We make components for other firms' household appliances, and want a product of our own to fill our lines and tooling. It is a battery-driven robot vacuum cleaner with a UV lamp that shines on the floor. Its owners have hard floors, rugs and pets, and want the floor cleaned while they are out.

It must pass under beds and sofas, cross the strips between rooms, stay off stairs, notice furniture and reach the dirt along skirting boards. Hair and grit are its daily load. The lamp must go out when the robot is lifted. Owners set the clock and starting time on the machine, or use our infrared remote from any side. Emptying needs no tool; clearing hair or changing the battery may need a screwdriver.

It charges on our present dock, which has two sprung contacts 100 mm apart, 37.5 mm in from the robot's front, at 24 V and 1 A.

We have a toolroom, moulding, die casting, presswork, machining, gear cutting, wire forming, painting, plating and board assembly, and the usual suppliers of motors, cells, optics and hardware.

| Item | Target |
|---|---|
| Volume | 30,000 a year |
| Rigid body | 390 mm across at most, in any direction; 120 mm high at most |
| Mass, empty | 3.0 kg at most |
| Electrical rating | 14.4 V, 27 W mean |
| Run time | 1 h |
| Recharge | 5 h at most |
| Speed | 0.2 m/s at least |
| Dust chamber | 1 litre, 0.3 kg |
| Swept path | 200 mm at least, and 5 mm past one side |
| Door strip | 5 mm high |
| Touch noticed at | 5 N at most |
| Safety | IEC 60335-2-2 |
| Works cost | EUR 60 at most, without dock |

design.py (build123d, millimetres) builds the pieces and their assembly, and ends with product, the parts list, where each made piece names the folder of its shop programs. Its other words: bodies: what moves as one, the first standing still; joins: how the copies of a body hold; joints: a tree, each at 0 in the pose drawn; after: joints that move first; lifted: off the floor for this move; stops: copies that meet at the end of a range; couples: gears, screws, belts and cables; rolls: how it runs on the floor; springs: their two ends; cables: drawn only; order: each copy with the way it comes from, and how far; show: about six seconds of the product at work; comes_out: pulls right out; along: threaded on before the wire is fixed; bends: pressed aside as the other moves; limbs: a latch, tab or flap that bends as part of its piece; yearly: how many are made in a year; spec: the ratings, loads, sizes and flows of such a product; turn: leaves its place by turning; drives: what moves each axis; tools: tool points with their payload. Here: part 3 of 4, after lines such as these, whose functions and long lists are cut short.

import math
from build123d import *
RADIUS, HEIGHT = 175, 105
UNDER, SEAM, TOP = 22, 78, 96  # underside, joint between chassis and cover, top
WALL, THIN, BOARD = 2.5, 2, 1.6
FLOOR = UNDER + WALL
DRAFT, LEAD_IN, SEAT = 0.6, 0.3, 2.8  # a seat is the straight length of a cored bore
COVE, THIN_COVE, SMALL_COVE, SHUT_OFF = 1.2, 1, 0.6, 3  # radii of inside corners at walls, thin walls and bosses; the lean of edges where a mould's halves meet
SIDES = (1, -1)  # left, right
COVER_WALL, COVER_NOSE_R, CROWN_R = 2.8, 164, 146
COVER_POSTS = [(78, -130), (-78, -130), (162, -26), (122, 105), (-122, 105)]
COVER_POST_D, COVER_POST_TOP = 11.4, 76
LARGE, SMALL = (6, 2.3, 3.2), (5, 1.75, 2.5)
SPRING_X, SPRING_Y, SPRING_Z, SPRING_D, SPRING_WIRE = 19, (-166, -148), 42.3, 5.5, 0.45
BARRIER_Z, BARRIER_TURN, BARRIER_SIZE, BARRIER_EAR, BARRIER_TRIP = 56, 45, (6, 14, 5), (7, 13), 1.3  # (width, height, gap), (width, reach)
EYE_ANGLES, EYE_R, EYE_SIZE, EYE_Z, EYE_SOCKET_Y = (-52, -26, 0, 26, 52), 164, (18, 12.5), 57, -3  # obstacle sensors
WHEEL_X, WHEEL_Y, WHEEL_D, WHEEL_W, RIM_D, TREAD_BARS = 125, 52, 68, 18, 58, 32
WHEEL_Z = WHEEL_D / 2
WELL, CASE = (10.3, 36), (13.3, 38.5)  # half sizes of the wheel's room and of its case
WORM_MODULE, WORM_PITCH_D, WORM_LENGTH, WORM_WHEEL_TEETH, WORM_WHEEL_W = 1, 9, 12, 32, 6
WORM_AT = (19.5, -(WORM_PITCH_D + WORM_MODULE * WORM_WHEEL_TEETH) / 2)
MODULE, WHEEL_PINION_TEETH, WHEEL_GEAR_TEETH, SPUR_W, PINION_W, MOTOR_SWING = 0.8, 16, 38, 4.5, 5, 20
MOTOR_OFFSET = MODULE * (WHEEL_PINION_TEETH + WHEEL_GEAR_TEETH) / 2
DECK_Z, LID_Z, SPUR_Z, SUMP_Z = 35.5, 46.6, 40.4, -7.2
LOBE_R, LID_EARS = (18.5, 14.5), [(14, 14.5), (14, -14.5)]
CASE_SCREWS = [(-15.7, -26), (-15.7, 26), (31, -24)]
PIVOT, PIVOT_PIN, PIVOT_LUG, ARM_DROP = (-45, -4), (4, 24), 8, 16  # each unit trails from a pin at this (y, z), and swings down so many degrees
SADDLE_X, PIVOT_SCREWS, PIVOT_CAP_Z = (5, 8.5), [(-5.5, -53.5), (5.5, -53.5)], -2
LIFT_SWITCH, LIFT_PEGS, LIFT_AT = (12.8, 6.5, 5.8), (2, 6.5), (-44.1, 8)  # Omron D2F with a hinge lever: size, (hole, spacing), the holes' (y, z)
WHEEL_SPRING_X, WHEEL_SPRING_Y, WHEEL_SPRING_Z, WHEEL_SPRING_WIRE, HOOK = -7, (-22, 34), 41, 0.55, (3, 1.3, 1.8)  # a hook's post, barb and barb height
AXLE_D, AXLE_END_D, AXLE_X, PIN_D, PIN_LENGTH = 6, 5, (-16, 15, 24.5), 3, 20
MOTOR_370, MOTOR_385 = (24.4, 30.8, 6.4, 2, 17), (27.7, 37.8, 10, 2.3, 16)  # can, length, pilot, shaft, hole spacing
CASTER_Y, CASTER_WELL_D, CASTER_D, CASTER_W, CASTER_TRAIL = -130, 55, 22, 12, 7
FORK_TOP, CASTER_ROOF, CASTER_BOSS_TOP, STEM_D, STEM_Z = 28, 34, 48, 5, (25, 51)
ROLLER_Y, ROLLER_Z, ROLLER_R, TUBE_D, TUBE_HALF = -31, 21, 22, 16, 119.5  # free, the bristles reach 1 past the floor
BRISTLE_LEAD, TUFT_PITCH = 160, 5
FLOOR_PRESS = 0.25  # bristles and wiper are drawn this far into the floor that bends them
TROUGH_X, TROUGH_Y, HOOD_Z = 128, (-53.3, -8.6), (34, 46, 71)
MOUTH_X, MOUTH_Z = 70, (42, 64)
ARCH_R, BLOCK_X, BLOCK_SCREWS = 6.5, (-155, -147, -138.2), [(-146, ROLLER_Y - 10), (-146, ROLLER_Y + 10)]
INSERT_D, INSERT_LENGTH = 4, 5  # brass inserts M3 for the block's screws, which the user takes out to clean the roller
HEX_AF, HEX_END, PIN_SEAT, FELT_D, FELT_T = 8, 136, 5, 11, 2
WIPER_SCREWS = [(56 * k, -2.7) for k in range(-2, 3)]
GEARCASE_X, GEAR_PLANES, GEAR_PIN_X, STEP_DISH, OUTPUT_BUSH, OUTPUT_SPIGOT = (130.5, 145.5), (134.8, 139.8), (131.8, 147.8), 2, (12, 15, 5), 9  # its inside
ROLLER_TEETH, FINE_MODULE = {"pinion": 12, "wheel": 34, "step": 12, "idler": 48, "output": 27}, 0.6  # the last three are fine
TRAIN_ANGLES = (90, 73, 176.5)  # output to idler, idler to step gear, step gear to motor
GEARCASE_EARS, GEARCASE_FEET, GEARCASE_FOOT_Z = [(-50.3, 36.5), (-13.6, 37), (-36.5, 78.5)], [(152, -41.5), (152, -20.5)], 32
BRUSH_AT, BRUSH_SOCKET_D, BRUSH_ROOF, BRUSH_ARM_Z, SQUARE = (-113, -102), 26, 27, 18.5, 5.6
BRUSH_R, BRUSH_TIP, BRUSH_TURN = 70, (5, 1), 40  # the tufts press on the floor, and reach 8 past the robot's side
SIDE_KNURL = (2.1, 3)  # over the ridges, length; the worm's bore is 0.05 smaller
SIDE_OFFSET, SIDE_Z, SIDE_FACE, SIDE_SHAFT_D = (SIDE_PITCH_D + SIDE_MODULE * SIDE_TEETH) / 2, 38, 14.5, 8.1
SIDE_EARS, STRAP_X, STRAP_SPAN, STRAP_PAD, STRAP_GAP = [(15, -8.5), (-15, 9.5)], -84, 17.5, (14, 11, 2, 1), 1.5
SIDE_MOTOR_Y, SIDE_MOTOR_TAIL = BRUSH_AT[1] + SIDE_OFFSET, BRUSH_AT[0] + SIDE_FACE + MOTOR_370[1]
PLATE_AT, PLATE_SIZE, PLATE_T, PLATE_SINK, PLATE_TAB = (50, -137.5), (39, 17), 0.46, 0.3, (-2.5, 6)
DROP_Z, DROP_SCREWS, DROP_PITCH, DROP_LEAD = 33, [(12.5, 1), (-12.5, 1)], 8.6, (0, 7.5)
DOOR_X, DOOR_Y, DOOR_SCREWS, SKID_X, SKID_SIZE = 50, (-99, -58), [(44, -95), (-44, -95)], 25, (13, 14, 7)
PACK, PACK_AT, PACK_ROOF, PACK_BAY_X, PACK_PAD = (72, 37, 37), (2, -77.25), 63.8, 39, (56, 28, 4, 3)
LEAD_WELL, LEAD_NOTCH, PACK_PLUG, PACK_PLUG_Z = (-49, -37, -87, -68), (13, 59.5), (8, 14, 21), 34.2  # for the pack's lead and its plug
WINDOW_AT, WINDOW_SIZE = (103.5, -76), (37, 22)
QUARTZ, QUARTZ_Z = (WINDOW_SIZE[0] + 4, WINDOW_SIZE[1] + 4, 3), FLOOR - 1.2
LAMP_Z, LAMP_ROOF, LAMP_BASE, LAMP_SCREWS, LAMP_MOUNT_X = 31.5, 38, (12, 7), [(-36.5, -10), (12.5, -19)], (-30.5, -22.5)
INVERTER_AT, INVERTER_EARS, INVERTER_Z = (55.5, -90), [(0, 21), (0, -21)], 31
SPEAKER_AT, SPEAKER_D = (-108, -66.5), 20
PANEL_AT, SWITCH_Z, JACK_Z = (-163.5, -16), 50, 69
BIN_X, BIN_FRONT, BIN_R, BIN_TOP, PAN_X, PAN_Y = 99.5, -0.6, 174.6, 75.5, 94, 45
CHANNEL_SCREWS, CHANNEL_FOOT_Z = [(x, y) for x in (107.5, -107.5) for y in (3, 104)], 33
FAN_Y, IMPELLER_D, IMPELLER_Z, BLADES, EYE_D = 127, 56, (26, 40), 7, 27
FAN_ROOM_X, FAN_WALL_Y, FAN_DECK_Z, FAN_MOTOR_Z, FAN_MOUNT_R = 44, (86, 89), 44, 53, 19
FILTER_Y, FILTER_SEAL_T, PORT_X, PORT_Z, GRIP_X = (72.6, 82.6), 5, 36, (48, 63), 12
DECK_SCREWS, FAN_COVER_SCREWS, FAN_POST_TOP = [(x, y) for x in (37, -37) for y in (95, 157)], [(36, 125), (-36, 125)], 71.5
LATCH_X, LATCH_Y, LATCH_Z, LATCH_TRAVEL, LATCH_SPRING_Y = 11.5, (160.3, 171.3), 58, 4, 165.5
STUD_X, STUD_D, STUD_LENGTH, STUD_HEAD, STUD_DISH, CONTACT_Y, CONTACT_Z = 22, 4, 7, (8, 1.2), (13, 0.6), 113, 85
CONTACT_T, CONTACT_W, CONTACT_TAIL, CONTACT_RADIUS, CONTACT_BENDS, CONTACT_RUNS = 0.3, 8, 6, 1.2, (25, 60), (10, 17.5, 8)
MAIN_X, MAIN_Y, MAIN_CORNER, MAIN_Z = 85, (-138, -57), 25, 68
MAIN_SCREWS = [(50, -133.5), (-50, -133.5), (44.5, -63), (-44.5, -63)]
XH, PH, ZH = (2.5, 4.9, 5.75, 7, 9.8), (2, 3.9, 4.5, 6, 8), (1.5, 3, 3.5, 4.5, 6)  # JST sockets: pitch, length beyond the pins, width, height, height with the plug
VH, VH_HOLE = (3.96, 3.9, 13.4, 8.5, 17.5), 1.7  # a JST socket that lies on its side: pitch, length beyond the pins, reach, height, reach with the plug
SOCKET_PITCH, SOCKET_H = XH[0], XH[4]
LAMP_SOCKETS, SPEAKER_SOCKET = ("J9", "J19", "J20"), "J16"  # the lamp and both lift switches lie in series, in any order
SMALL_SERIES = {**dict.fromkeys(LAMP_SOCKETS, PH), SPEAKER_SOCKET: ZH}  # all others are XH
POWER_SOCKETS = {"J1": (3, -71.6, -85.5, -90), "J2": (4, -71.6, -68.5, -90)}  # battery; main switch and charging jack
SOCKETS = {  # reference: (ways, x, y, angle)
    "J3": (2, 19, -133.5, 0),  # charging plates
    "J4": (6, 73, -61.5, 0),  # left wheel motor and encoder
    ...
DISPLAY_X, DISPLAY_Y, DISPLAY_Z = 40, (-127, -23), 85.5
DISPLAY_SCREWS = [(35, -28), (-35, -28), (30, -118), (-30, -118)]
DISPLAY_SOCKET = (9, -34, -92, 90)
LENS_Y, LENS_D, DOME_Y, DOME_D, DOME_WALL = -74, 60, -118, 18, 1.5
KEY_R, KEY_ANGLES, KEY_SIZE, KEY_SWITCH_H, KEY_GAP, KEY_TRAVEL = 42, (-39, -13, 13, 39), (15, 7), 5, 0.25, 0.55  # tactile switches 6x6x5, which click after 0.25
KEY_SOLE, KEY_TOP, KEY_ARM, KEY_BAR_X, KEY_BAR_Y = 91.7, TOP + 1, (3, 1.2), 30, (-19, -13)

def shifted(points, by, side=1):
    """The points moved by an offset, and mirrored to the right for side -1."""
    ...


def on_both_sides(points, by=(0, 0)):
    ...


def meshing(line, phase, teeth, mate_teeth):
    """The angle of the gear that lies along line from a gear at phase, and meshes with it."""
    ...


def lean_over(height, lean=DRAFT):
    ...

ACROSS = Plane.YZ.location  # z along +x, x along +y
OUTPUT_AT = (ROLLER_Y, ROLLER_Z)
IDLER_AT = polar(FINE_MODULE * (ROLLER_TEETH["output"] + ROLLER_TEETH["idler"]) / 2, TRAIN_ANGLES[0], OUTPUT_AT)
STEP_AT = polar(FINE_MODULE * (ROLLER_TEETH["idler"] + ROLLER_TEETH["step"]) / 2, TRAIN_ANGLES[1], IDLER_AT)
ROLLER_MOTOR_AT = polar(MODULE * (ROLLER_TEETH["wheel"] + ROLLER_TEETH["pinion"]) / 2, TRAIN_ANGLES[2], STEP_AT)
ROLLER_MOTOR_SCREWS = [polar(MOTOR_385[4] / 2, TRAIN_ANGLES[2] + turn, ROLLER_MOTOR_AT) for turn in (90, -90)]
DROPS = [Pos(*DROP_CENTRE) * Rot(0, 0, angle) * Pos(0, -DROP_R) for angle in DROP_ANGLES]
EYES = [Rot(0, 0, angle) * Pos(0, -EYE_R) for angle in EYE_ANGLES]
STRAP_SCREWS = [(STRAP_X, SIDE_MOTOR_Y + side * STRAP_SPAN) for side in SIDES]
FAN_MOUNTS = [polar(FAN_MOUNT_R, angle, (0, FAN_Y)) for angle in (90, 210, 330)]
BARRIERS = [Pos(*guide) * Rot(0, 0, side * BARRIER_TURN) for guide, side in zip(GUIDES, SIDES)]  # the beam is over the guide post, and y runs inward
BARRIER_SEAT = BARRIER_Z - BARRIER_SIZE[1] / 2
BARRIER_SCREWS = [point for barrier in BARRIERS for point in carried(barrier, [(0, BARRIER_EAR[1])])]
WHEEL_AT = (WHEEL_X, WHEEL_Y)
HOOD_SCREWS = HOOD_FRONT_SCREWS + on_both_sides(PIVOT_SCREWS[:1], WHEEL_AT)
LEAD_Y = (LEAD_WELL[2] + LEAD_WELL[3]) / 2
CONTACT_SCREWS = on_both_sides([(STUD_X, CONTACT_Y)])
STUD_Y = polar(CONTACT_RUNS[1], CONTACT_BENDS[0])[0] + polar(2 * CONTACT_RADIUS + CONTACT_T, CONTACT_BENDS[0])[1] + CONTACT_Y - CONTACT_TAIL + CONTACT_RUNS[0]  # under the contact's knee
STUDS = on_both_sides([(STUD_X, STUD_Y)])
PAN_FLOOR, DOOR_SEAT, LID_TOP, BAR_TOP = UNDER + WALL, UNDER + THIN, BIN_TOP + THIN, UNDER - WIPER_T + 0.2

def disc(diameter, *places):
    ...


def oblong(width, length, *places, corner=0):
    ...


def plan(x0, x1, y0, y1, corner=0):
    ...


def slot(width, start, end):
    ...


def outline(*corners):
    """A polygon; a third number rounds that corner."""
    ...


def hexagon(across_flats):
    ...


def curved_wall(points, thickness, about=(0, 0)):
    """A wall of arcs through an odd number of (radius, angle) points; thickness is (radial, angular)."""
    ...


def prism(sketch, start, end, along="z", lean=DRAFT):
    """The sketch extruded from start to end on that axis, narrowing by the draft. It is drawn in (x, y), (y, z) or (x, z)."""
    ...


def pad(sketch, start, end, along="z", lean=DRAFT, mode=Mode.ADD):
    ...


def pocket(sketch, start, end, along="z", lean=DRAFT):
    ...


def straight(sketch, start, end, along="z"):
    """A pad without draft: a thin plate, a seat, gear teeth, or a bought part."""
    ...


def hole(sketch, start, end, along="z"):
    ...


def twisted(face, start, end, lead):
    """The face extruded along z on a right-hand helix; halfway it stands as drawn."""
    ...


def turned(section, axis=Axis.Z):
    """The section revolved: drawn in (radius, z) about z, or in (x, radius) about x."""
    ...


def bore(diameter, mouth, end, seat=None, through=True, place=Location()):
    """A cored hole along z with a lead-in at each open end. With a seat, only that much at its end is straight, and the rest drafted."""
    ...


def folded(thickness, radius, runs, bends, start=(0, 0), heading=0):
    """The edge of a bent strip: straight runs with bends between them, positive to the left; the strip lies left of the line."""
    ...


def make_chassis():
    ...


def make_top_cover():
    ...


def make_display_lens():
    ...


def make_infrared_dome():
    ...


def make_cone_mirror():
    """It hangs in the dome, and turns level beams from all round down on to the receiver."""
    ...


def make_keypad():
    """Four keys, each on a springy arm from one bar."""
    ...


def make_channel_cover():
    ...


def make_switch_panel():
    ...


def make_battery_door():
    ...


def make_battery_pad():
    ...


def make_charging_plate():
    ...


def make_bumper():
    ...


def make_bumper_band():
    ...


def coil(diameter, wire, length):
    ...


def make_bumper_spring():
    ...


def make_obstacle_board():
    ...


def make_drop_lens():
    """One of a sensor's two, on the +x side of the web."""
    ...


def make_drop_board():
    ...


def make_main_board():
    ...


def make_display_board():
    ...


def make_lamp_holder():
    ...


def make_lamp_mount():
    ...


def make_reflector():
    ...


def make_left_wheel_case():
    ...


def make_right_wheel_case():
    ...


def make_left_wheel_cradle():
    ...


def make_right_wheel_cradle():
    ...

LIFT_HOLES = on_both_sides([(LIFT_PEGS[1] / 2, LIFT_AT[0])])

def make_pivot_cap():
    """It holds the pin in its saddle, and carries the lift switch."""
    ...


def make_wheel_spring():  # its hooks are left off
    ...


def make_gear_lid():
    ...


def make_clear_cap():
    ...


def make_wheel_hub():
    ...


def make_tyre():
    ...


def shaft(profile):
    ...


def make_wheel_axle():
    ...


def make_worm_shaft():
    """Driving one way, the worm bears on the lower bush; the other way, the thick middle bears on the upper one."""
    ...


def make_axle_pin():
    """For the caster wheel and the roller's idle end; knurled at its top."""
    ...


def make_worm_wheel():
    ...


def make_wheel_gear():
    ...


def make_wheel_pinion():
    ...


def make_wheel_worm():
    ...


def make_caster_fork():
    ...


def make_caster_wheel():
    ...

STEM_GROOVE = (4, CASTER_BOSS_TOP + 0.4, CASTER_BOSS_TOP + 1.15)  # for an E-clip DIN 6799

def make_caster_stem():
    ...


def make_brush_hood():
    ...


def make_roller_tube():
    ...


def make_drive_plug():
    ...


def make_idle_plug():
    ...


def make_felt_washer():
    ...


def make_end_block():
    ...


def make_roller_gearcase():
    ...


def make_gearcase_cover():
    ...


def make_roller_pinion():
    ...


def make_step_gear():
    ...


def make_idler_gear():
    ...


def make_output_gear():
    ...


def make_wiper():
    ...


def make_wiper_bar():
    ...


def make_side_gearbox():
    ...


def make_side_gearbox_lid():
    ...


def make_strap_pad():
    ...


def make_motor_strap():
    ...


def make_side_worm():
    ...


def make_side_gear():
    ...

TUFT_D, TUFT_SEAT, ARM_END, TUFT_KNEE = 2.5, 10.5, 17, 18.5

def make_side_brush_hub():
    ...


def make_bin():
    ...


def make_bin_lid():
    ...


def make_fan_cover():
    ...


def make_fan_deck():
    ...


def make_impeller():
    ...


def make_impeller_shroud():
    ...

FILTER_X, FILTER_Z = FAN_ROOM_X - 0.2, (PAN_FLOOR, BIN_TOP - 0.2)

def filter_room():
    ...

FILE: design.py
def make_filter_frame():
    """A wedge, like its channel, so that the seal is squeezed evenly."""
    (front, back), (low, high) = FILTER_Y, FILTER_Z
    flare = lean_over(high - low)
    with BuildPart() as frame:
        pad(plan(-FILTER_X, FILTER_X, low, high, 1.5), front - 1, back + 1, "y")
        add(prism(outline((front, low), (back, low), (back + flare, high), (front - flare, high)), -RADIUS, RADIUS, "x", 0), mode=Mode.INTERSECT)
        add(filter_room(), mode=Mode.SUBTRACT)
        hole(oblong(23.5, 19, *((25.5 * i, sum(FILTER_Z) / 2 + 10.5 * j) for i in (-1, 0, 1) for j in SIDES), corner=1.5), back - 1.5, back + 1, "y")
        pad(plan(-GRIP_X, GRIP_X, high - 1.7, high - 0.1), front, front - 8, "y")
    return frame.part


GASKET_T, GASKET_RIM, GASKET_INSIDE = 8, 7, (2 * MOUTH_X, MOUTH_Z[1] - MOUTH_Z[0], 3)  # soft open-cell polyurethane foam, 4 kPa at 40%: squeezed by a quarter, it pushes with 8 N
GASKET_OUTSIDE = (GASKET_INSIDE[0] + 2 * GASKET_RIM, GASKET_INSIDE[1] + 2 * GASKET_RIM, 6)
SEAL_INSIDE, SEAL_OUTSIDE = (75, 40, 2), (86.5, 50.5, 3)


def gasket(outside, inside, thickness):
    with BuildPart() as part:
        straight(oblong(*outside[:2], corner=outside[2]) - oblong(*inside[:2], corner=inside[2]), 0, thickness)
    return part.part


def make_mouth_gasket():
    return gasket(GASKET_OUTSIDE, GASKET_INSIDE, GASKET_T)


def make_filter_seal():
    return gasket(SEAL_OUTSIDE, SEAL_INSIDE, FILTER_SEAL_T)


def make_bin_latch():
    front, back = LATCH_Y
    face = lambda half: plan(-half, half, LATCH_Z, BIN_TOP)
    with BuildPart() as latch:
        pad(face(LATCH_X), LATCH_SPRING_Y, front, "y")
        fillet(latch.edges().group_by(Axis.Y)[0].filter_by(Axis.Z), COVE)
        pad(face(LATCH_X), LATCH_SPRING_Y, back, "y")
        straight(plan(-LATCH_X + 1.5, LATCH_X - 1.5, LATCH_Z + 0.1, BIN_TOP - 0.1), back, back + 2.5, "y")
        pocket(plan(-LATCH_X + 3.3, LATCH_X - 3.3, LATCH_Z + THIN, BIN_TOP - THIN, 2), back + 2.5, front + THIN, "y")
        hook = outline((back - 3.5, BIN_TOP - 1), (back - 3.5, LID_TOP), (back - 0.2, SEAM + 3), (back + 0.6, SEAM + 3), (back + 0.6, BIN_TOP - 1))
        add(prism(hook, -8, 8, "x", 0) & prism(plan(-7, 7, BIN_TOP - 2, SEAM + 4), back + 0.6, back - 4, "y"))
        straight(disc(4, (0, LATCH_SPRING_Y)), LATCH_Z + 1, LATCH_Z - 3)
    return latch.part


LATCH_SPRING_LENGTH = LATCH_Z - FAN_DECK_Z - THIN


def make_latch_spring():
    return coil(SPRING_D, SPRING_WIRE, LATCH_SPRING_LENGTH)


STUD_PROFILE = [(0, -STUD_LENGTH), (STUD_D / 2 - 0.3, -STUD_LENGTH), (STUD_D / 2, 0.3 - STUD_LENGTH), (STUD_D / 2, -STUD_HEAD[1]),
                (STUD_HEAD[0] / 2, -STUD_HEAD[1]), (STUD_HEAD[0] / 2, -0.3), (STUD_HEAD[0] / 2 - 0.3, 0), (0, 0)]


def make_contact_stud():
    return shaft(STUD_PROFILE)


def make_fan_contact():
    """With the bin out it hangs lower; its long toe then still starts above the bin's lid."""
    with BuildPart() as contact:
        straight(folded(CONTACT_T, CONTACT_RADIUS, CONTACT_RUNS, (-CONTACT_BENDS[0], CONTACT_BENDS[1]), (-CONTACT_TAIL, 0)), -CONTACT_W / 2, CONTACT_W / 2, "y")
        hole(disc(SMALL[2]), 0, CONTACT_T)
    return contact.part


# Bought parts, modelled to their outer sizes

def screw(diameter, length, head, height, point=0.8):
    """A pan head screw with a cross recess."""
    with BuildPart() as part:
        tip = diameter * (0.1 if point > 0.5 else 0.38)
        add(turned(outline((0, -length), (tip, -length), (diameter / 2, point * diameter - length), (diameter / 2, 0), (head / 2, 0), (head / 2, height, 0.45 * height), (0, height))))
        hole(oblong(0.55 * head, 0.12 * head) + oblong(0.12 * head, 0.55 * head), height / 2, height)
    return part.part


def make_insert():
    with BuildPart() as part:
        straight(disc(INSERT_D) - disc(3), 0, -INSERT_LENGTH)
    return part.part


def pin(diameter, length):
    with BuildPart() as part:
        straight(disc(diameter), 0, length)
        chamfer(part.edges().filter_by(GeomType.CIRCLE), diameter / 10)
    return part.part


def bush(inside, outside, length, flange=0):
    """A sintered bronze bush from z = 0 to -length, under a flange 1 thick."""
    with BuildPart() as part:
        straight(disc(outside), 0, -length)
        if flange:
            straight(disc(flange), 0, 1)
        bore(inside, 1 if flange else 0, -length)
    return part.part


def make_thrust_washer():
    with BuildPart() as part:
        straight(disc(10) - disc(5.3), 0, 1)
    return part.part


def make_clip():
    with BuildPart() as part:
        straight(disc(9) - disc(STEM_GROOVE[0]) - outline((0, 1.3), (5, 2.7), (5, -2.7), (0, -1.3)), 0, 0.7)
    return part.part


def motor_can(size, thread=0):
    """The face is at z = 0, the can below it, with two tags at its tail."""
    can, length, pilot, shaft_d, spacing = size
    with BuildPart() as part:
        add(turned(outline((0, -length), (can / 2, -length, 0.6), (can / 2, 0, 1), (pilot / 2, 0), (pilot / 2, 1.7), (0, 1.7))))
        straight(oblong(2, 0.5, (0, can / 2 - 3), (0, 3 - can / 2)), -length, -length - 3)
        hole(disc(shaft_d + 0.05), -length, 2)
        hole(disc(can - 8), -length + 3, -6)
        if thread:
            hole(disc(thread, (0, spacing / 2), (0, -spacing / 2)), -4.5, 0)
    return part.part


def motor_rotor(size, shaft_length, tail=0):
    with BuildPart() as part:
        straight(disc(size[3]), -size[1] - tail, shaft_length)
        straight(disc(size[0] - 8.4), -size[1] + 3.1, -6.1)
    return part.part


def make_side_rotor():
    """A short knurl holds the worm; the press bears on the shaft's tail."""
    with BuildPart() as part:
        add(motor_rotor(MOTOR_370, 20, 1.5))
        straight(disc(SIDE_KNURL[0]), SIDE_FACE - SIDE_KNURL[1] / 2, SIDE_FACE + SIDE_KNURL[1] / 2)
    return part.part


def make_encoder_board():
    """Soldered to the motor's tags; the cable plugs in on its tongue."""
    tail = -MOTOR_370[1]
    with BuildPart() as part:
        straight(disc(23) + plan(-5, 5, 0, 16), tail - 1.5, tail)
        straight(plan(-5, 5, 12.6, 17), tail, tail + 4.5)
        straight(oblong(1.6, 4, (7.5, 0), (-7.5, 0)), tail - 4.5, tail - 1.5)
        hole(disc(5) + oblong(2.1, 0.6, (0, MOTOR_370[0] / 2 - 3), (0, 3 - MOTOR_370[0] / 2)), tail - 5, tail)
    return part.part


def make_encoder_magnet():
    with BuildPart() as part:
        straight(disc(12) - disc(MOTOR_370[3] - 0.03), -MOTOR_370[1] - 5, -MOTOR_370[1] - 2)
    return part.part


def make_fan_motor():
    mounts = shifted(FAN_MOUNTS, (0, -FAN_Y))
    with BuildPart() as part:
        straight(disc(26) + [slot(7, (0, 0), mount) for mount in mounts], 0, 1.2)
        add(turned(outline((0, -8), (4.5, -8), (4.5, 0), (12, 0), (12, 13, 1.5), (0, 13))))
        hole(disc(SMALL[2], *mounts), 0, 1.2)
        hole(disc(MOTOR_385[3] + 0.05), -8, 3)
        hole(disc(19), 3, 11)
    return part.part


def make_fan_rotor():
    with BuildPart() as part:
        straight(disc(MOTOR_385[3]), IMPELLER_Z[0] + 1.5 - FAN_MOTOR_Z, 4)
        straight(disc(18.6), 3.1, 10.9)
    return part.part


def make_bristle_strip():  # each tuft is drawn as one cone, as short as the floor bends it
    """Nylon tufts in a helical backing that winds round the roller's tube."""
    half, foot = TUBE_HALF - 0.2, TUBE_D / 2 + 0.03
    backing = curved_wall([(foot, a) for a in (-11, 0, 11)], (2.5, 0))
    tuft = Solid.make_cone(0.9, 1.9, ROLLER_Z + FLOOR_PRESS - foot - 1.3, Plane((foot + 1.3, 0, 0), z_dir=(1, 0, 0)))
    count = int(half / TUFT_PITCH)
    with BuildPart() as part:
        add(twisted(backing.face(), -half, half, BRISTLE_LEAD))
        add([Pos(0, 0, k * TUFT_PITCH) * Rot(0, 0, 360 * k * TUFT_PITCH / BRISTLE_LEAD) * tuft for k in range(-count, count + 1)])
    return part.part


def make_side_tuft():  # loose bristles, drawn as one solid and as they lie on the floor
    with BuildPart() as part:
        straight(disc(TUFT_D, (0, BRUSH_ARM_Z)), TUFT_SEAT, TUFT_KNEE, "x")
        with BuildSketch(Plane.YZ.offset(TUFT_KNEE)):
            add(disc(TUFT_D, (0, BRUSH_ARM_Z)))
        with BuildSketch(Plane.YZ.offset(BRUSH_R)):
            with Locations((0, BRUSH_TIP[1] / 2 - FLOOR_PRESS)):
                Ellipse(BRUSH_TIP[0] / 2, BRUSH_TIP[1] / 2)
        loft()
    return part.part


def make_battery():
    with BuildPart() as part:
        Box(*PACK, align=(Align.CENTER, Align.CENTER, Align.MIN))
        fillet(part.edges(), 4)
    return part.part


def make_lamp():
    """A U-shaped tube in a ceramic base."""
    start, bend = LAMP_MOUNT_X[1], WINDOW_SIZE[0] / 2 - 7
    with BuildPart() as part:
        with BuildLine(Plane.XY.offset(LAMP_Z)):
            Line((start, 3), (bend, 3))
            ThreePointArc((bend, 3), (bend + 3, 0), (bend, -3))
            Line((bend, -3), (start, -3))
        with BuildSketch(Plane.YZ.offset(start)):
            add(disc(4, (3, LAMP_Z)))
        sweep()
        straight(oblong(*LAMP_BASE, (0, LAMP_Z), corner=1), *LAMP_MOUNT_X, "x")
    return part.part


def make_quartz_window():
    with BuildPart() as part:
        straight(oblong(*QUARTZ[:2]), 0, QUARTZ[2])
    return part.part


def make_inverter():
    with BuildPart() as part:
        straight(oblong(14, 34, corner=1.5), -4, 8)
        straight(slot(7, *INVERTER_EARS), 0, 1.6)
        hole(disc(SMALL[2], *INVERTER_EARS), 0, 1.6)
    return part.part


def make_speaker():
    with BuildPart() as part:
        add(turned(outline((0, 0.8), (SPEAKER_D / 2 - 1.5, 0.8), (SPEAKER_D / 2 - 1.5, 0), (SPEAKER_D / 2, 0), (SPEAKER_D / 2, 2.5), (5.5, 3), (5.5, 4.5), (0, 4.5))))
    return part.part


def make_light_barrier():
    """Its beam runs along the z axis, across a level slot that is open toward -y."""
    (width, height, gap), (ear_w, reach) = BARRIER_SIZE, BARRIER_EAR
    with BuildPart() as part:
        straight(plan(-width / 2, width / 2, -2.5, 8), 0, height)
        hole(plan(-width, width, -3, 4.5), (height - gap) / 2, (height + gap) / 2)
        straight(plan(-ear_w / 2, ear_w / 2, 6, reach + 3, 1), 0, BOARD)
        hole(disc(SMALL[2], (0, reach)), 0, BOARD)
    return part.part


LIFT_TERMINALS = (5.1, LIFT_AT[0] - 5, LIFT_AT[1] + LIFT_SWITCH[2] / 2)
COMMON, NORMALLY_OPEN = -1, 0  # in pitches from the middle terminal; both switches lie the same way, with the lever's hinge over the common one


def make_lift_switch():  # the lever is drawn as the wheel case presses it, 5.8 from the holes and 1 past the click
    (length, height, thickness), (y, z) = LIFT_SWITCH, LIFT_AT
    pitch, tip, middle = LIFT_TERMINALS
    face, wall = y - 1.5 + height, -CASE[1] + lean_over(DECK_Z - middle - 1.5)
    with BuildPart() as part:
        straight(plan(-length / 2, length / 2, y - 1.5, face), z, z + thickness)
        straight(outline((-length / 2, face), (1 - length / 2, face), (1 - length / 2, face + 0.4), (length / 2, wall - 0.3), (length / 2, wall), (-length / 2, face + 0.7)), middle - 1.5, middle + 1.5)
        straight(oblong(0.5, 3.5, *((k * pitch, tip + 1.75) for k in (-1, 0, 1))), middle - 1, middle + 1)
        hole(disc(LIFT_PEGS[0], *LIFT_HOLES), z, z + thickness)
    return part.part


def make_rocker_switch():
    with BuildPart() as part:
        straight(oblong(15, 10.5, corner=0.5), 0, 1.5)
        straight(outline((-5.5, 1.5), (5.5, 1.5), (5.5, 4.5), (0, 3), (-5.5, 2.2)), -3.5, 3.5, "y")
        straight(oblong(13.3, 8.5), -12, 0)
        straight(outline((-6, -1.65), (6, -1.65), (7.2, -1.65), (6, -7), (-6, -7), (-7.2, -1.65)), -2, 2, "y")
        straight(oblong(0.6, 3.7, (2.5, 0), (-2.5, 0)), -18, -12)
    return part.part


def make_jack():
    with BuildPart() as part:
        add(turned(outline((0, -13), (3.25, -13), (3.25, -8), (4, -8), (4, 0), (5, 0), (5, 2), (2.85, 2), (2.85, -7), (1, -7), (1, 0.5), (0, 0.5))))
    return part.part


def make_jack_nut():
    with BuildPart() as part:
        straight(hexagon(10) - disc(8), 0, 2)
    return part.part


def socket(ways, kind=XH):
    """An upright JST header with its keyed plug in it."""
    pitch, ends, width, height, top = kind
    length = (ways - 1) * pitch + ends
    with BuildPart() as part:
        straight(oblong(length, width), 0, height)
        straight(oblong(length - 1.7, width - 1.6), height, top)
        straight(oblong(1, 1, *on_both_sides([(max(length / 2 - 2.1, 0.85), width / 2 - 0.6)])), height, height + 1.5)
    return part.part


def power_socket(ways):
    """A JST VH header with its latched plug in it; the wires leave toward -y."""
    pitch, ends, reach, height, tail = VH
    half = ((ways - 1) * pitch + ends) / 2
    with BuildPart() as part:
        straight(plan(-half, half, -reach, -4), 0, height)
        straight(plan(-half + 0.4, half - 0.4, -tail, -reach), 1, height - 0.5)
        straight(plan(-2.5, 2.5, -tail + 1, -8), height - 0.5, height + 2)
        straight(oblong(1.1, 4.6, *(((k - (ways - 1) / 2) * pitch, -1.7) for k in range(ways))), 0, height / 2)
    return part.part


def make_battery_plug():  # both halves are drawn as one
    with BuildPart() as part:
        straight(oblong(PACK_PLUG[0] - 1.5, PACK_PLUG[1] - 1.5, corner=1), 0, PACK_PLUG[2])
        straight(oblong(*PACK_PLUG[:2], corner=1), PACK_PLUG[2] / 3, PACK_PLUG[2] - 3)
    return part.part


def make_lcd():
    with BuildPart() as part:
        straight(oblong(46, 32, corner=1), 0, 5)
    return part.part

def make_filter():
    half, pleats = FILTER_X - 1.9, 14
    front, back = FILTER_Y[0] + 0.5, FILTER_Y[1] - 1.5
    zigzag = [(half * (k / pleats - 1), (front, back - 2)[k % 2]) for k in range(2 * pleats + 1)]
    with BuildPart() as part:
        straight(outline(*zigzag, *((x, y + 2) for x, y in zigzag[::-1])), FILTER_Z[0] + 1.9, FILTER_Z[1] - 1.9)
        add(filter_room(), mode=Mode.INTERSECT)
    return part.part


# Places

DOWN = Rot(180, 0, 0)
REARWARD = Rot(-90, 0, 0)  # z along +y
WHEELS = [Pos(side * WHEEL_X, WHEEL_Y, WHEEL_Z) for side in SIDES]
WHEEL_HOOKS = [[wheel * Pos(side * WHEEL_SPRING_X, y, WHEEL_SPRING_Z) for y in WHEEL_SPRING_Y] for wheel, side in zip(WHEELS, SIDES)]
AXLES = [wheel * Rot(0, 90 * side, 0) for wheel, side in zip(WHEELS, SIDES)]
WORMS = [wheel * Pos(side * WORM_AT[0], WORM_AT[1]) for wheel, side in zip(WHEELS, SIDES)]
GEARBOXES = [place * Rot(0, 0, side * MOTOR_SWING - 90) for place, side in zip(WORMS, SIDES)]
WHEEL_MOTORS = [box * Pos(MOTOR_OFFSET, 0, DECK_Z) for box in GEARBOXES]
ENCODERS = [motor * Rot(0, 0, 90 + 90 * side) for motor, side in zip(WHEEL_MOTORS, SIDES)]
CASTER, BRUSH, LAMP = Pos(0, CASTER_Y), Pos(*BRUSH_AT), Pos(*WINDOW_AT)
TURNED_BRUSH = BRUSH * Rot(0, 0, BRUSH_TURN)
SIDE_MOTOR = BRUSH * Pos(SIDE_FACE, SIDE_OFFSET, SIDE_Z) * Rot(0, -90, 0)
ROLLER_MOTOR = Pos(GEARCASE_X[0], *ROLLER_MOTOR_AT) * ACROSS * Rot(0, 0, TRAIN_ANGLES[2])
IDLER_PHASE = meshing(TRAIN_ANGLES[0], 0, ROLLER_TEETH["output"], ROLLER_TEETH["idler"])
STEP_PHASE = meshing(TRAIN_ANGLES[1], IDLER_PHASE, ROLLER_TEETH["idler"], ROLLER_TEETH["step"])
PINION_PHASE = meshing(TRAIN_ANGLES[2], STEP_PHASE, ROLLER_TEETH["wheel"], ROLLER_TEETH["pinion"])
FAN, PANEL_FACE = Pos(0, FAN_Y), PANEL_AT[0] - 0.8
MAIN_TOP, DISPLAY_TOP = MAIN_Z + BOARD, DISPLAY_Z + BOARD
SOCKET_PLACES = {name: Pos(x, y, MAIN_TOP) * Rot(0, 0, angle) for name, (_, x, y, angle) in SOCKETS.items()}
POWER_PLACES = {name: Pos(x, y, MAIN_TOP) * Rot(0, 0, angle) for name, (_, x, y, angle) in POWER_SOCKETS.items()}
DROP_PLUGS = [drop * Pos(*DROP_LEAD, DROP_Z + BOARD) for drop in DROPS]
EYE_BOARDS = [eye * Pos(0, 0, EYE_Z) * Rot(90, 0, 0) for eye in EYES]
EYE_PLUGS = [board * Pos(0, EYE_SOCKET_Y) * DOWN for board in EYE_BOARDS]
BATTERY_PLUG = Pos(LEAD_WELL[0] + 6, LEAD_Y, PACK_PLUG_Z)
DISPLAY_PLUG = Pos(*DISPLAY_SOCKET[1:3], DISPLAY_Z) * Rot(0, 0, DISPLAY_SOCKET[3]) * DOWN


def at(places, z, turn=Location()):
    return [Pos(*place, z) * turn for place in places]


def on_shaft(x, centre, phase=0):
    return Pos(x, *centre) * ACROSS * Rot(0, 0, phase)


def sockets_of(ways):
    return [name for name, row in SOCKETS.items() if row[0] == ways and name not in SMALL_SERIES]


if __name__ == "__main__":
    large_screw, small_screw, long_small_screw = screw(2.9, 9.5, 5.5, 2.4), screw(2.2, 6.5, 4.2, 1.8), screw(2.2, 9.5, 4.2, 1.8)
    motor_screw, roller_motor_screw, block_screw, insert = screw(3, 5, 5.6, 2.4, 0.12), screw(2.5, 5, 5, 2.1, 0.12), screw(3, 6, 5.6, 2.4, 0.12), make_insert()
    plate, drop_lens, drop_board, obstacle_board = make_charging_plate(), make_drop_lens(), make_drop_board(), make_obstacle_board()
    barrier, bumper_spring, strip, tuft, stud, contact = make_light_barrier(), make_bumper_spring(), make_bristle_strip(), make_side_tuft(), make_contact_stud(), make_fan_contact()
    hub, tyre, axle, worm_wheel, wheel_worm = make_wheel_hub(), make_tyre(), make_wheel_axle(), make_worm_wheel(), make_wheel_worm()
    wheel_gear, wheel_pinion, gear_lid, clear_cap = make_wheel_gear(), make_wheel_pinion(), make_gear_lid(), make_clear_cap()
    wheel_motor, wheel_rotor, encoder, magnet = motor_can(MOTOR_370, 3), motor_rotor(MOTOR_370, 10.5, 5), make_encoder_board(), make_encoder_magnet()
    axle_bush, worm_bush = bush(AXLE_D, AXLE_D + 3, 3, 12), bush(PIN_D, PIN_D + 2, 2, 7)
    worm_shaft, axle_pin, gear_pin = make_worm_shaft(), make_axle_pin(), pin(PIN_D, GEAR_PIN_X[1] - GEAR_PIN_X[0])
    pivot_pin, pivot_cap, lift_switch, wheel_spring = pin(*PIVOT_PIN), make_pivot_cap(), make_lift_switch(), make_wheel_spring()
    plugs, sensor_plug, lamp_plug = {ways: socket(ways) for ways in (2, 3, 6, 9)}, socket(3, PH), socket(2, PH)
    assembly = Compound(children=[
        Location() * make_chassis(),  # Chassis-1
        *[place * plate for place in at(on_both_sides([PLATE_AT]), UNDER + PLATE_SINK - PLATE_T)],  # Charging plate

        CASTER * make_caster_fork(),  # Caster fork-1
        CASTER * make_caster_stem(),  # Caster stem-1
        on_shaft(0, (CASTER_Y + CASTER_TRAIL, CASTER_D / 2)) * make_caster_wheel(),  # Caster wheel-1
        on_shaft(-PIN_LENGTH / 2, (CASTER_Y + CASTER_TRAIL, CASTER_D / 2)) * axle_pin,  # Axle pin-1
        CASTER * Pos(0, 0, CASTER_ROOF - 1) * make_thrust_washer(),  # Thrust washer-1
        CASTER * Pos(0, 0, STEM_GROOVE[1]) * make_clip(),  # Caster clip-1

        *[drop * Rot(0, 0, turn) * drop_lens for drop in DROPS for turn in (0, 180)],  # Drop lens
        *[drop * Pos(0, 0, DROP_Z) * drop_board for drop in DROPS],  # Drop board
        *[place * sensor_plug for place in DROP_PLUGS],  # Drop socket
        *[drop * place * small_screw for drop in DROPS for place in at(DROP_SCREWS, DROP_Z + BOARD)],  # Drop screw
        *[place * Pos(0, 0, BARRIER_SEAT) * barrier for place in BARRIERS],  # Light barrier
        *[place * small_screw for place in at(BARRIER_SCREWS, BARRIER_SEAT + BOARD)],  # Barrier screw
        Pos(*SPEAKER_AT, FLOOR) * make_speaker(),  # Speaker-1

        LAMP * Pos(0, 0, QUARTZ_Z) * make_quartz_window(),  # Quartz window-1
        LAMP * make_lamp_holder(),  # Lamp holder-1
        LAMP * Pos(0, 0, LAMP_ROOF) * DOWN * make_reflector(),  # Reflector-1
        LAMP * make_lamp_mount(),  # Lamp mount-1
        LAMP * make_lamp(),  # UV lamp-1
        *[LAMP * place * small_screw for place in at(LAMP_SCREWS, LAMP_ROOF + THIN)],  # Lamp screw
        Pos(*INVERTER_AT, INVERTER_Z) * make_inverter(),  # Inverter-1
        *[place * small_screw for place in at(shifted(INVERTER_EARS, INVERTER_AT), INVERTER_Z + 1.6)],  # Inverter screw

        BRUSH * make_side_gearbox(),  # Side gearbox-1
        BRUSH * make_side_gearbox_lid(),  # Side gearbox lid-1
        TURNED_BRUSH * make_side_gear(),  # Side gear-1
        SIDE_MOTOR * motor_can(MOTOR_370),  # Side motor-1
        SIDE_MOTOR * make_side_rotor(),  # Side rotor-1
        SIDE_MOTOR * Pos(0, 0, SIDE_FACE) * Rot(0, 0, -90) * make_side_worm(),  # Side worm-1
        *[BRUSH * place * long_small_screw for place in at(SIDE_EARS, SIDE_Z + THIN)],  # Side gearbox screw
        Pos(STRAP_X, SIDE_MOTOR_Y, SIDE_Z) * make_motor_strap(),  # Motor strap-1
        Pos(STRAP_X, SIDE_MOTOR_Y, SIDE_Z + MOTOR_370[0] / 2 + STRAP_GAP) * DOWN * make_strap_pad(),  # Strap pad-1
        *[place * large_screw for place in at(STRAP_SCREWS, SIDE_Z + THIN)],  # Strap screw
        TURNED_BRUSH * make_side_brush_hub(),  # Side brush hub-1
        *[TURNED_BRUSH * Rot(0, 0, 90 * k) * tuft for k in range(4)],  # Side tuft
        BRUSH * Pos(0, 0, BRUSH_ARM_Z - 2.5) * DOWN * long_small_screw,  # Side brush screw-1

        Location() * make_brush_hood(),  # Brush hood-1
        *[place * large_screw for place in at(HOOD_SCREWS, HOOD_Z[0] + THIN)],  # Hood screw
        Location() * make_roller_gearcase(),  # Roller gearcase-1
        Location() * make_gearcase_cover(),  # Gearcase cover-1
        ROLLER_MOTOR * motor_can(MOTOR_385, 2.5),  # Roller motor-1
        ROLLER_MOTOR * motor_rotor(MOTOR_385, 9),  # Roller rotor-1
        *[on_shaft(GEARCASE_X[0] + THIN, place) * roller_motor_screw for place in ROLLER_MOTOR_SCREWS],  # Roller motor screw
        on_shaft(GEAR_PLANES[0], ROLLER_MOTOR_AT, PINION_PHASE) * make_roller_pinion(),  # Roller pinion-1
        on_shaft(GEAR_PLANES[0], STEP_AT, STEP_PHASE) * make_step_gear(),  # Step gear-1
        on_shaft(GEAR_PLANES[1], IDLER_AT, IDLER_PHASE) * make_idler_gear(),  # Idler gear-1
        on_shaft(GEAR_PLANES[1], OUTPUT_AT) * make_output_gear(),  # Output gear-1
        on_shaft(GEARCASE_X[0] + OUTPUT_BUSH[2], OUTPUT_AT) * bush(*OUTPUT_BUSH),  # Output bush-1
        *[on_shaft(GEAR_PIN_X[0], place) * gear_pin for place in (STEP_AT, IDLER_AT)],  # Gear pin
        *[on_shaft(GEARCASE_X[1] + THIN, place) * long_small_screw for place in GEARCASE_EARS],  # Gearcase screw
        *[place * large_screw for place in at(GEARCASE_FEET, GEARCASE_FOOT_Z + WALL)],  # Gearcase foot screw

        on_shaft(0, OUTPUT_AT) * make_roller_tube(),  # Roller tube-1
        *[on_shaft(0, OUTPUT_AT, phase) * strip for phase in (0, 180)],  # Bristle strip
        on_shaft(TUBE_HALF, OUTPUT_AT) * make_drive_plug(),  # Drive plug-1
        on_shaft(-TUBE_HALF, OUTPUT_AT) * DOWN * make_idle_plug(),  # Idle plug-1
        on_shaft(-TUBE_HALF - PIN_SEAT - PIN_LENGTH, OUTPUT_AT) * axle_pin,  # Axle pin-2
        on_shaft(BLOCK_X[2] + 1.6, OUTPUT_AT) * make_felt_washer(),  # Felt washer-1
        on_shaft(BLOCK_X[2], OUTPUT_AT) * bush(PIN_D, PIN_D + 2, 5, 7),  # Roller bush-1
        Location() * make_end_block(),  # End block-1
        *[place * insert for place in at(BLOCK_SCREWS, UNDER, DOWN)],  # Block insert
        *[place * block_screw for place in at(BLOCK_SCREWS, UNDER - THIN, DOWN)],  # Block screw
        Location() * make_wiper(),  # Wiper-1
        Location() * make_wiper_bar(),  # Wiper bar-1
        *[place * long_small_screw for place in at(WIPER_SCREWS, BAR_TOP - THIN, DOWN)],  # Wiper screw

        WHEELS[0] * make_left_wheel_cradle(),  # Left wheel cradle-1
        WHEELS[1] * make_right_wheel_cradle(),  # Right wheel cradle-1
        WHEELS[0] * make_left_wheel_case(),  # Left wheel case-1
        WHEELS[1] * make_right_wheel_case(),  # Right wheel case-1
        *[place * hub for place in AXLES],  # Wheel hub
        *[place * tyre for place in AXLES],  # Tyre
        *[place * axle for place in AXLES],  # Wheel axle
        *[place * Pos(0, 0, WELL[0] - 0.1) * DOWN * axle_bush for place in AXLES],  # Outer bush
        *[place * Pos(0, 0, 0.1 - WELL[0]) * axle_bush for place in AXLES],  # Inner bush
        *[place * Pos(0, 0, WORM_AT[0] - WORM_WHEEL_W / 2) * worm_wheel for place in AXLES],  # Worm wheel
        *[place * Rot(0, 0, 90) * wheel_worm for place in WORMS],  # Wheel worm
        *[place * worm_shaft for place in WORMS],  # Worm shaft
        *[place * Pos(0, 0, SUMP_Z) * worm_bush for place in WORMS],  # Lower bush
        *[place * Pos(0, 0, DECK_Z) * DOWN * worm_bush for place in WORMS],  # Upper bush
        *[place * Pos(0, 0, SPUR_Z) * wheel_gear for place in GEARBOXES],  # Wheel gear
        *[place * wheel_motor for place in WHEEL_MOTORS],  # Wheel motor
        *[place * wheel_rotor for place in WHEEL_MOTORS],  # Wheel rotor
        *[place * encoder for place in ENCODERS],  # Encoder board
        *[place * magnet for place in WHEEL_MOTORS],  # Encoder magnet
        *[place * Pos(0, 0, SPUR_Z - DECK_Z - 0.2) * Rot(0, 0, meshing(0, 0, WHEEL_GEAR_TEETH, WHEEL_PINION_TEETH)) * wheel_pinion for place in WHEEL_MOTORS],  # Wheel pinion
        *[place * Pos(0, side * MOTOR_370[4] / 2, THIN) * motor_screw for place in WHEEL_MOTORS for side in SIDES],  # Wheel motor screw
        *[place * Pos(0, 0, LID_Z) * gear_lid for place in GEARBOXES],  # Gear lid
        *[place * Pos(MOTOR_OFFSET, 0, LID_Z) * clear_cap for place in GEARBOXES],  # Clear cap
        *[box * place * small_screw for box in GEARBOXES for place in at(LID_EARS, LID_Z + THIN)],  # Lid screw
        *[place * large_screw for place in at(on_both_sides(CASE_SCREWS, WHEEL_AT), WHEEL_Z - WALL, DOWN)],  # Case screw
        *[wheel * on_shaft(-PIVOT_PIN[1] / 2, PIVOT) * pivot_pin for wheel in WHEELS],  # Pivot pin
        *[wheel * pivot_cap for wheel in WHEELS],  # Pivot cap
        *[wheel * lift_switch for wheel in WHEELS],  # Lift switch
        *[place * large_screw for place in at(on_both_sides(PIVOT_SCREWS[1:], WHEEL_AT), WHEEL_Z + PIVOT_CAP_Z + THIN)],  # Pivot screw
        *[hooks[0] * REARWARD * wheel_spring for hooks in WHEEL_HOOKS],  # Wheel spring

        Location() * make_channel_cover(),  # Channel cover-1
        *[place * large_screw for place in at(CHANNEL_SCREWS, CHANNEL_FOOT_Z + THIN)],  # Channel screw
        Location() * make_switch_panel(),  # Switch panel-1
        Pos(PANEL_FACE, PANEL_AT[1], SWITCH_Z) * Rot(0, -90, 0) * make_rocker_switch(),  # Main switch-1
        Pos(PANEL_FACE, PANEL_AT[1], JACK_Z) * Rot(0, -90, 0) * make_jack(),  # Charging jack-1
        on_shaft(PANEL_FACE + 1.6, (PANEL_AT[1], JACK_Z)) * make_jack_nut(),  # Jack nut-1

        Location() * make_bumper(),  # Bumper-1
        Location() * make_bumper_band(),  # Bumper band-1
        *[place * obstacle_board for place in EYE_BOARDS],  # Obstacle board
        *[place * sensor_plug for place in EYE_PLUGS],  # Obstacle socket
        *[Pos(side * SPRING_X, SPRING_Y[0], SPRING_Z) * REARWARD * bumper_spring for side in SIDES],  # Bumper spring

        Pos(0, 0, MAIN_Z) * make_main_board(),  # Main board-1
        *[SOCKET_PLACES[name] * plugs[2] for name in sockets_of(2)],  # Two-way socket
        *[SOCKET_PLACES[name] * plugs[3] for name in sockets_of(3)],  # Three-way socket
        *[SOCKET_PLACES[name] * plugs[6] for name in sockets_of(6)],  # Six-way socket
        *[SOCKET_PLACES[name] * plugs[9] for name in sockets_of(9)],  # Nine-way socket
        *[SOCKET_PLACES[name] * lamp_plug for name in LAMP_SOCKETS],  # Lamp circuit socket
        SOCKET_PLACES[SPEAKER_SOCKET] * socket(2, ZH),  # Speaker socket-1
        POWER_PLACES["J1"] * power_socket(POWER_SOCKETS["J1"][0]),  # Battery socket-1
        POWER_PLACES["J2"] * power_socket(POWER_SOCKETS["J2"][0]),  # Four-way socket-1
        *[place * large_screw for place in at(MAIN_SCREWS, MAIN_TOP)],  # Main board screw

        Location() * make_top_cover(),  # Top cover-1
        Pos(0, LENS_Y, TOP - 1.2) * make_display_lens(),  # Display lens-1
        Pos(0, DOME_Y, TOP - COVER_WALL) * make_infrared_dome(),  # Infrared dome-1
        Pos(0, DOME_Y, HEIGHT - DOME_WALL) * make_cone_mirror(),  # Cone mirror-1
        Location() * make_keypad(),  # Keypad-1
        Pos(0, 0, DISPLAY_Z) * make_display_board(),  # Display board-1
        Pos(0, LENS_Y, DISPLAY_TOP) * make_lcd(),  # LCD-1
        DISPLAY_PLUG * plugs[DISPLAY_SOCKET[0]],  # Display socket-1
        *[place * small_screw for place in at(DISPLAY_SCREWS, DISPLAY_Z, DOWN)],  # Display screw
        *[place * contact for place in at(CONTACT_SCREWS, CONTACT_Z - CONTACT_T, Rot(0, 0, 90))],  # Fan contact
        *[place * small_screw for place in at(CONTACT_SCREWS, CONTACT_Z - CONTACT_T, DOWN)],  # Contact screw
        *[place * large_screw for place in at(COVER_POSTS, COVER_POST_TOP - WALL, DOWN)],  # Cover screw

        Pos(*PACK_AT, DOOR_SEAT) * make_battery(),  # Battery-1
        BATTERY_PLUG * make_battery_plug(),  # Battery plug-1
        Pos(*PACK_AT, PACK_ROOF - PACK_PAD[2]) * make_battery_pad(),  # Battery pad-1
        Location() * make_battery_door(),  # Battery door-1
        *[place * large_screw for place in at(DOOR_SCREWS, UNDER, DOWN)],  # Door screw

        Location() * make_bin(),  # Bin-1
        Location() * make_bin_lid(),  # Bin lid-1
        Pos(0, BIN_FRONT + lean_over(BIN_TOP - sum(MOUTH_Z) / 2), sum(MOUTH_Z) / 2) * Rot(90 + DRAFT, 0, 0) * make_mouth_gasket(),  # Mouth gasket-1
        Location() * make_filter_frame(),  # Filter frame-1
        Location() * make_filter(),  # Filter-1
        Pos(0, FILTER_Y[1], FILTER_Z[0]) * Rot(-DRAFT, 0, 0) * Pos(0, 0, (FILTER_Z[1] - FILTER_Z[0]) / 2) * REARWARD * make_filter_seal(),  # Filter seal-1
        Location() * make_fan_deck(),  # Fan deck-1
        *[place * large_screw for place in at(DECK_SCREWS, FAN_DECK_Z + THIN)],  # Deck screw
        FAN * Pos(0, 0, FAN_MOTOR_Z) * make_fan_motor(),  # Fan motor-1
        FAN * Pos(0, 0, FAN_MOTOR_Z) * make_fan_rotor(),  # Fan rotor-1
        *[place * small_screw for place in at(FAN_MOUNTS, FAN_MOTOR_Z + 1.2)],  # Fan motor screw
        FAN * make_impeller(),  # Impeller-1
        FAN * make_impeller_shroud(),  # Impeller shroud-1
        Location() * make_fan_cover(),  # Fan cover-1
        *[place * stud for place in at(STUDS, LID_TOP)],  # Contact stud
        *[place * large_screw for place in at(FAN_COVER_SCREWS, FAN_POST_TOP + THIN)],  # Fan cover screw
        Location() * make_bin_latch(),  # Bin latch-1
        Pos(0, LATCH_SPRING_Y, FAN_DECK_Z + THIN) * make_latch_spring(),  # Latch spring-1
    ])


# Cables

BEND = 3.7  # a cable's bend radius, in diameters
WIRE, THIN_WIRE, THICK_WIRE = 1.3, 1, 1.6  # the thick one is 20 AWG
POLES, SENSOR_CORES, WHEEL_CORES = ("red", "black"), ("red", "yellow", "black"), ("red", "black", "orange", "yellow", "green", "blue")


def spot(place, *offset):
    return tuple(round(v, 3) for v in (place * Pos(*offset)).position)


def cable(diameter, colour, *corners, body="frame", ends_on=None):
    """A cable along straight runs, rounded at the corners between them."""
    points = [Vector(corner) for corner in corners]
    runs = [(b - a).normalized() for a, b in zip(points, points[1:])]
    through = [(points[0], runs[0])]
    for corner, before, after in zip(points[1:], runs, runs[1:]):
        reach = BEND * diameter * math.tan(math.radians(before.get_angle(after) / 2))
        through += [(corner - before * reach, before), (corner + after * reach, after)]
    through.append((points[-1], runs[-1]))
    bodies = [body] * (len(through) - 3) + [ends_on or body] * 3
    return {"d": diameter, "finish": f"{colour} rubber", "through": [[name, [round(v, 2) for v in p], [round(v, 3) for v in way]] for name, (p, way) in zip(bodies, through)]}


def plug_pin(reference, pin):
    """Where that wire leaves an upright plug on the main board."""
    pitch, *_, top = SMALL_SERIES.get(reference, XH)
    return spot(SOCKET_PLACES[reference], (pin - (SOCKETS[reference][0] + 1) / 2) * pitch, 0, top)


def plugged(reference, pin, diameter, colour, *corners, layer=0, **words):
    """A cable that rises from that pin of a plug on the main board, arches over, and drops to its first corner. Cables that cross lie in different layers."""
    x, y, z = plug_pin(reference, pin)
    arch_z = MAIN_TOP + SOCKET_H + (BEND + 1.1 * layer) * diameter + 0.5
    return cable(diameter, colour, (x, y, z), (x, y, arch_z), (*corners[0][:2], arch_z), *corners, **words)


def tags(motor, size):
    """The ends of a motor's two tags, each with a point that lies behind it."""
    return [[spot(motor, 0, side * (size[0] / 2 - 3), -size[1] - 3 - behind) for behind in (8, 0)] for side in SIDES]


def power_pin(reference, pin):
    """Where that wire leaves a plug that lies on its side."""
    return spot(POWER_PLACES[reference], (pin - (POWER_SOCKETS[reference][0] + 1) / 2) * VH[0], -VH[4], VH[3] / 2)


def sensor_wires():
    for k, colour in enumerate(SENSOR_CORES, -1):
        wire = lambda reference, middle_pin, *corners, **words: plugged(reference, middle_pin + k, THIN_WIRE, colour, *corners, **words)
        for (*plug, side), socket_place in zip((("J18", 2, -1), ("J14", 2, -1), ("J14", 5, 0), ("J14", 8, 1), ("J17", 2, 1)), EYE_PLUGS):
            yield wire(*plug, *(spot(socket_place, k * PH[0], 0, PH[4] + behind) for behind in (4.2, 0)), layer=4 - side * k, ends_on="bumper")
        for (*plug, layer), socket_place in zip((("J13", 5, 4 - k), ("J11", 2, 0), ("J10", 2, 0), ("J12", 5, 4 - k)), DROP_PLUGS):
            yield wire(*plug, spot(socket_place, k * PH[0], 0, PH[4]), layer=layer)
        for reference, side, barrier in zip(("J12", "J13"), SIDES, BARRIERS):
            yield wire(reference, 2, spot(barrier, 1.8 * k, 6.2, BARRIER_SEAT + BARRIER_SIZE[1]), layer=1 + k)
    for reference, side, wheel in zip(("J19", "J20"), SIDES, WHEELS):
        for k, colour in enumerate(POLES):
            (x, y, z), arch_z = plug_pin(reference, (1, 2)[::side][k]), MAIN_TOP + SOCKET_H + 4.2
            tip_x, tip_y, tip_z = spot(wheel, (COMMON, NORMALLY_OPEN)[::side][k] * LIFT_TERMINALS[0], *LIFT_TERMINALS[1:])
            drop = (side * (92 + 2 * k), -10 - 2 * k)
            yield cable(THIN_WIRE, colour, (x, y, z), (x, y, arch_z), (x + side * 8, -50 - k, arch_z), (*drop, 77), (*drop, 52.5),
                        (tip_x - side * 10, -6 - 2 * k, 52.5), (tip_x, tip_y - 4.2, 52.5), (tip_x, tip_y - 4.2, tip_z), (tip_x, tip_y, tip_z))


def wire_pairs():
    for k, (colour, side) in enumerate(zip(POLES, SIDES)):
        apart = side * SOCKET_PITCH / 2
        for pin, shade, z, reach in ((2 - k, colour, JACK_Z - apart, 13), (3 + k, "red", SWITCH_Z + 2 * apart, 18)):
            start, lane = power_pin("J2", pin), -93 - 2.4 * pin
            yield cable(THICK_WIRE, shade, start, (lane, *start[1:]), (lane, -50 - pin, start[2]), (lane - 36, PANEL_AT[1], z), (PANEL_FACE + reach, PANEL_AT[1], z))
        tab = (side * (PLATE_AT[0] - PLATE_SIZE[0] / 2 + 2), PLATE_AT[1] + PLATE_TAB[0])
        yield plugged("J3", 2 - k, WIRE, colour, (SOCKETS["J3"][1] + 2 * apart, -143.5, 62), (*tab, 54), (*tab, FLOOR + PLATE_T))
        yield plugged("J6", 1 + k, WIRE, colour, *tags(ROLLER_MOTOR, MOTOR_385)[k], layer=1 - k)
        behind, tag = tags(SIDE_MOTOR, MOTOR_370)[1 - k]
        yield plugged("J7", 1 + k, WIRE, colour, (-92, SOCKETS["J7"][2] - apart, 57), (*behind[:2], 57), behind, tag)
        yield plugged("J16", 1 + k, THIN_WIRE, colour, (SPEAKER_AT[0], SPEAKER_AT[1] - 2 * apart, FLOOR + 4.5))
        x, y, z = spot(SOCKET_PLACES["J8"], -apart, 0, SOCKET_H)
        z_run = CONTACT_Z - CONTACT_T - WIRE / 2
        yield cable(WIRE, colour, (x, y, z - 1), (x, y, z_run), (99 + apart, -56 - apart, z_run), (side * STUD_X, 85, z_run), (side * STUD_X, CONTACT_Y - CONTACT_TAIL + 2, z_run))
        yield cable(WIRE, colour, (side * STUD_X, STUD_Y, LID_TOP - STUD_LENGTH), (side * STUD_X, STUD_Y, 61), spot(FAN * Rot(0, 0, 90 - side * 63), 12, 0, 61), body="bin")
        yield plugged("J9", 1 + k, WIRE, colour, (92, -96 - apart, 50), (INVERTER_AT[0], -96 - apart, 50), (INVERTER_AT[0], -96 - apart, INVERTER_Z + 8))
        yield cable(THICK_WIRE, "white", (INVERTER_AT[0] + 7, WINDOW_AT[1] + apart, LAMP_Z), spot(LAMP, LAMP_MOUNT_X[0], apart, LAMP_Z))


def harnesses():
    for k, colour in enumerate(SENSOR_CORES, -1):
        # The harness lies in a loop, so that its plug follows the pack out of the bay and is parted there
        (x, y, bottom), end, run_z = spot(BATTERY_PLUG, 0, -4.2 * k, 0), power_pin("J1", 2 + k), LEAD_NOTCH[1] + 2
        yield cable(THICK_WIRE, colour, (x, y, bottom), (x, y, bottom - 6.2), (PACK_AT[0] - PACK[0] / 2, y, bottom - 6.2))
        yield cable(THICK_WIRE, colour, (x, y, bottom + PACK_PLUG[2]), (x, y, run_z), (-70, y, run_z), (-105, end[1], run_z), (-120, end[1], run_z), (-120, *end[1:]), end)
    for reference, side, encoder, arm in zip(("J4", "J5"), SIDES, ENCODERS, ("left arm", "right arm")):
        for pin, colour in enumerate(WHEEL_CORES, 1):
            apart = 1.5 * (pin - 3.5)
            x, y, z = spot(encoder, -apart, 14.8, 4.5 - MOTOR_370[1])
            yield plugged(reference, pin, THIN_WIRE, colour, (side * 104 + apart, -19 - side * apart, 58), (x, y, 58), (x, y, z), layer=4, ends_on=arm)
    for pin in range(1, DISPLAY_SOCKET[0] + 1):
        x, y, z = spot(DISPLAY_PLUG, (pin - 5) * SOCKET_PITCH, 0, SOCKET_H)
        yield plugged("J15", pin, THIN_WIRE, "grey", (x + 8, y, z - 4.2), (x, y, z - 4.2), (x, y, z))


# The product

def made(name, material, finish, **words):
    return {name: {"folder": name.lower().replace(" ", "_"), "material": material, "finish": finish, **words}}


def bought(names, what, finish=None, material=None, grams=None, **words):
    facts = {key: value for key, value in dict(finish=finish, material=material, grams=grams).items() if value}
    return {name: {"bought": what, **facts, **words} for name in names.split(", ")}


def copies(name, count, first=1):
    return [f"{name}-{k}" for k in range(first, first + count)]


def put(names, way=None, travel=None, **words):
    return {"put": [names] if isinstance(names, str) else names, **({"from": list(way), "travel": travel} if way else {}), **words}


def group(name, *steps):
    return {"group": name, "steps": list(steps)}


def point(place):
    return [round(v, 3) for v in place.position]


def hinge(name, place, axis, on="frame"):
    return {"name": name, "type": "hinge", "on": on, "moves": name, "at": point(place), "axis": list(axis)}


def key_limb(k, x, y):
    """A key with its arm, which bends at the bar."""
    root, reach = KEY_BAR_Y[0] - 0.5, KEY_SIZE[0] / 2 + 0.7
    return {"name": f"key {k}", "of": "Keypad-1", "box": [point(Pos(x - reach, y - reach, KEY_SOLE - 1)), point(Pos(x + reach, root, KEY_TOP + 1))],
            "at": point(Pos(x, root, KEY_SOLE + KEY_ARM[1] / 2)), "axis": list(LEFT), "range": [0, round(math.degrees(KEY_TRAVEL / (root - y)), 1)]}


def shank(thread, pitch, length):
    return [{"male": True, "d": thread, "pitch": pitch, "from": [0, 0, 0], "to": [0, 0, -length]}]


def face_holes(size, thread, pitch):
    return [{"male": False, "d": thread, "pitch": pitch, "from": [0, side * size[4] / 2, 0], "to": [0, side * size[4] / 2, -4.5]} for side in SIDES]

ABOVE, BELOW, LEFT, RIGHT, BEHIND, AHEAD = (0, 0, 1), (0, 0, -1), (1, 0, 0), (-1, 0, 0), (0, 1, 0), (0, -1, 0)
BLACK, CHARCOAL, WHITE, GREY = "#1c1d20 plastic", "#3a3d43 plastic", "#ecebe4 plastic", "#8793a3 plastic"
ACETAL, STEEL, BRONZE = "acetal (POM)", "cold-heading steel C10C", "sintered bronze"
WHEEL_NAMES = ("left", "right")
SOCKET_NAMES = {2: "Two-way socket", 3: "Three-way socket", 6: "Six-way socket", 9: "Nine-way socket"}
POWER_NAMES = {"J1": "Battery socket", "J2": "Four-way socket"}
SMALL_NAMES = {**dict.fromkeys(LAMP_SOCKETS, "Lamp circuit socket"), SPEAKER_SOCKET: "Speaker socket"}
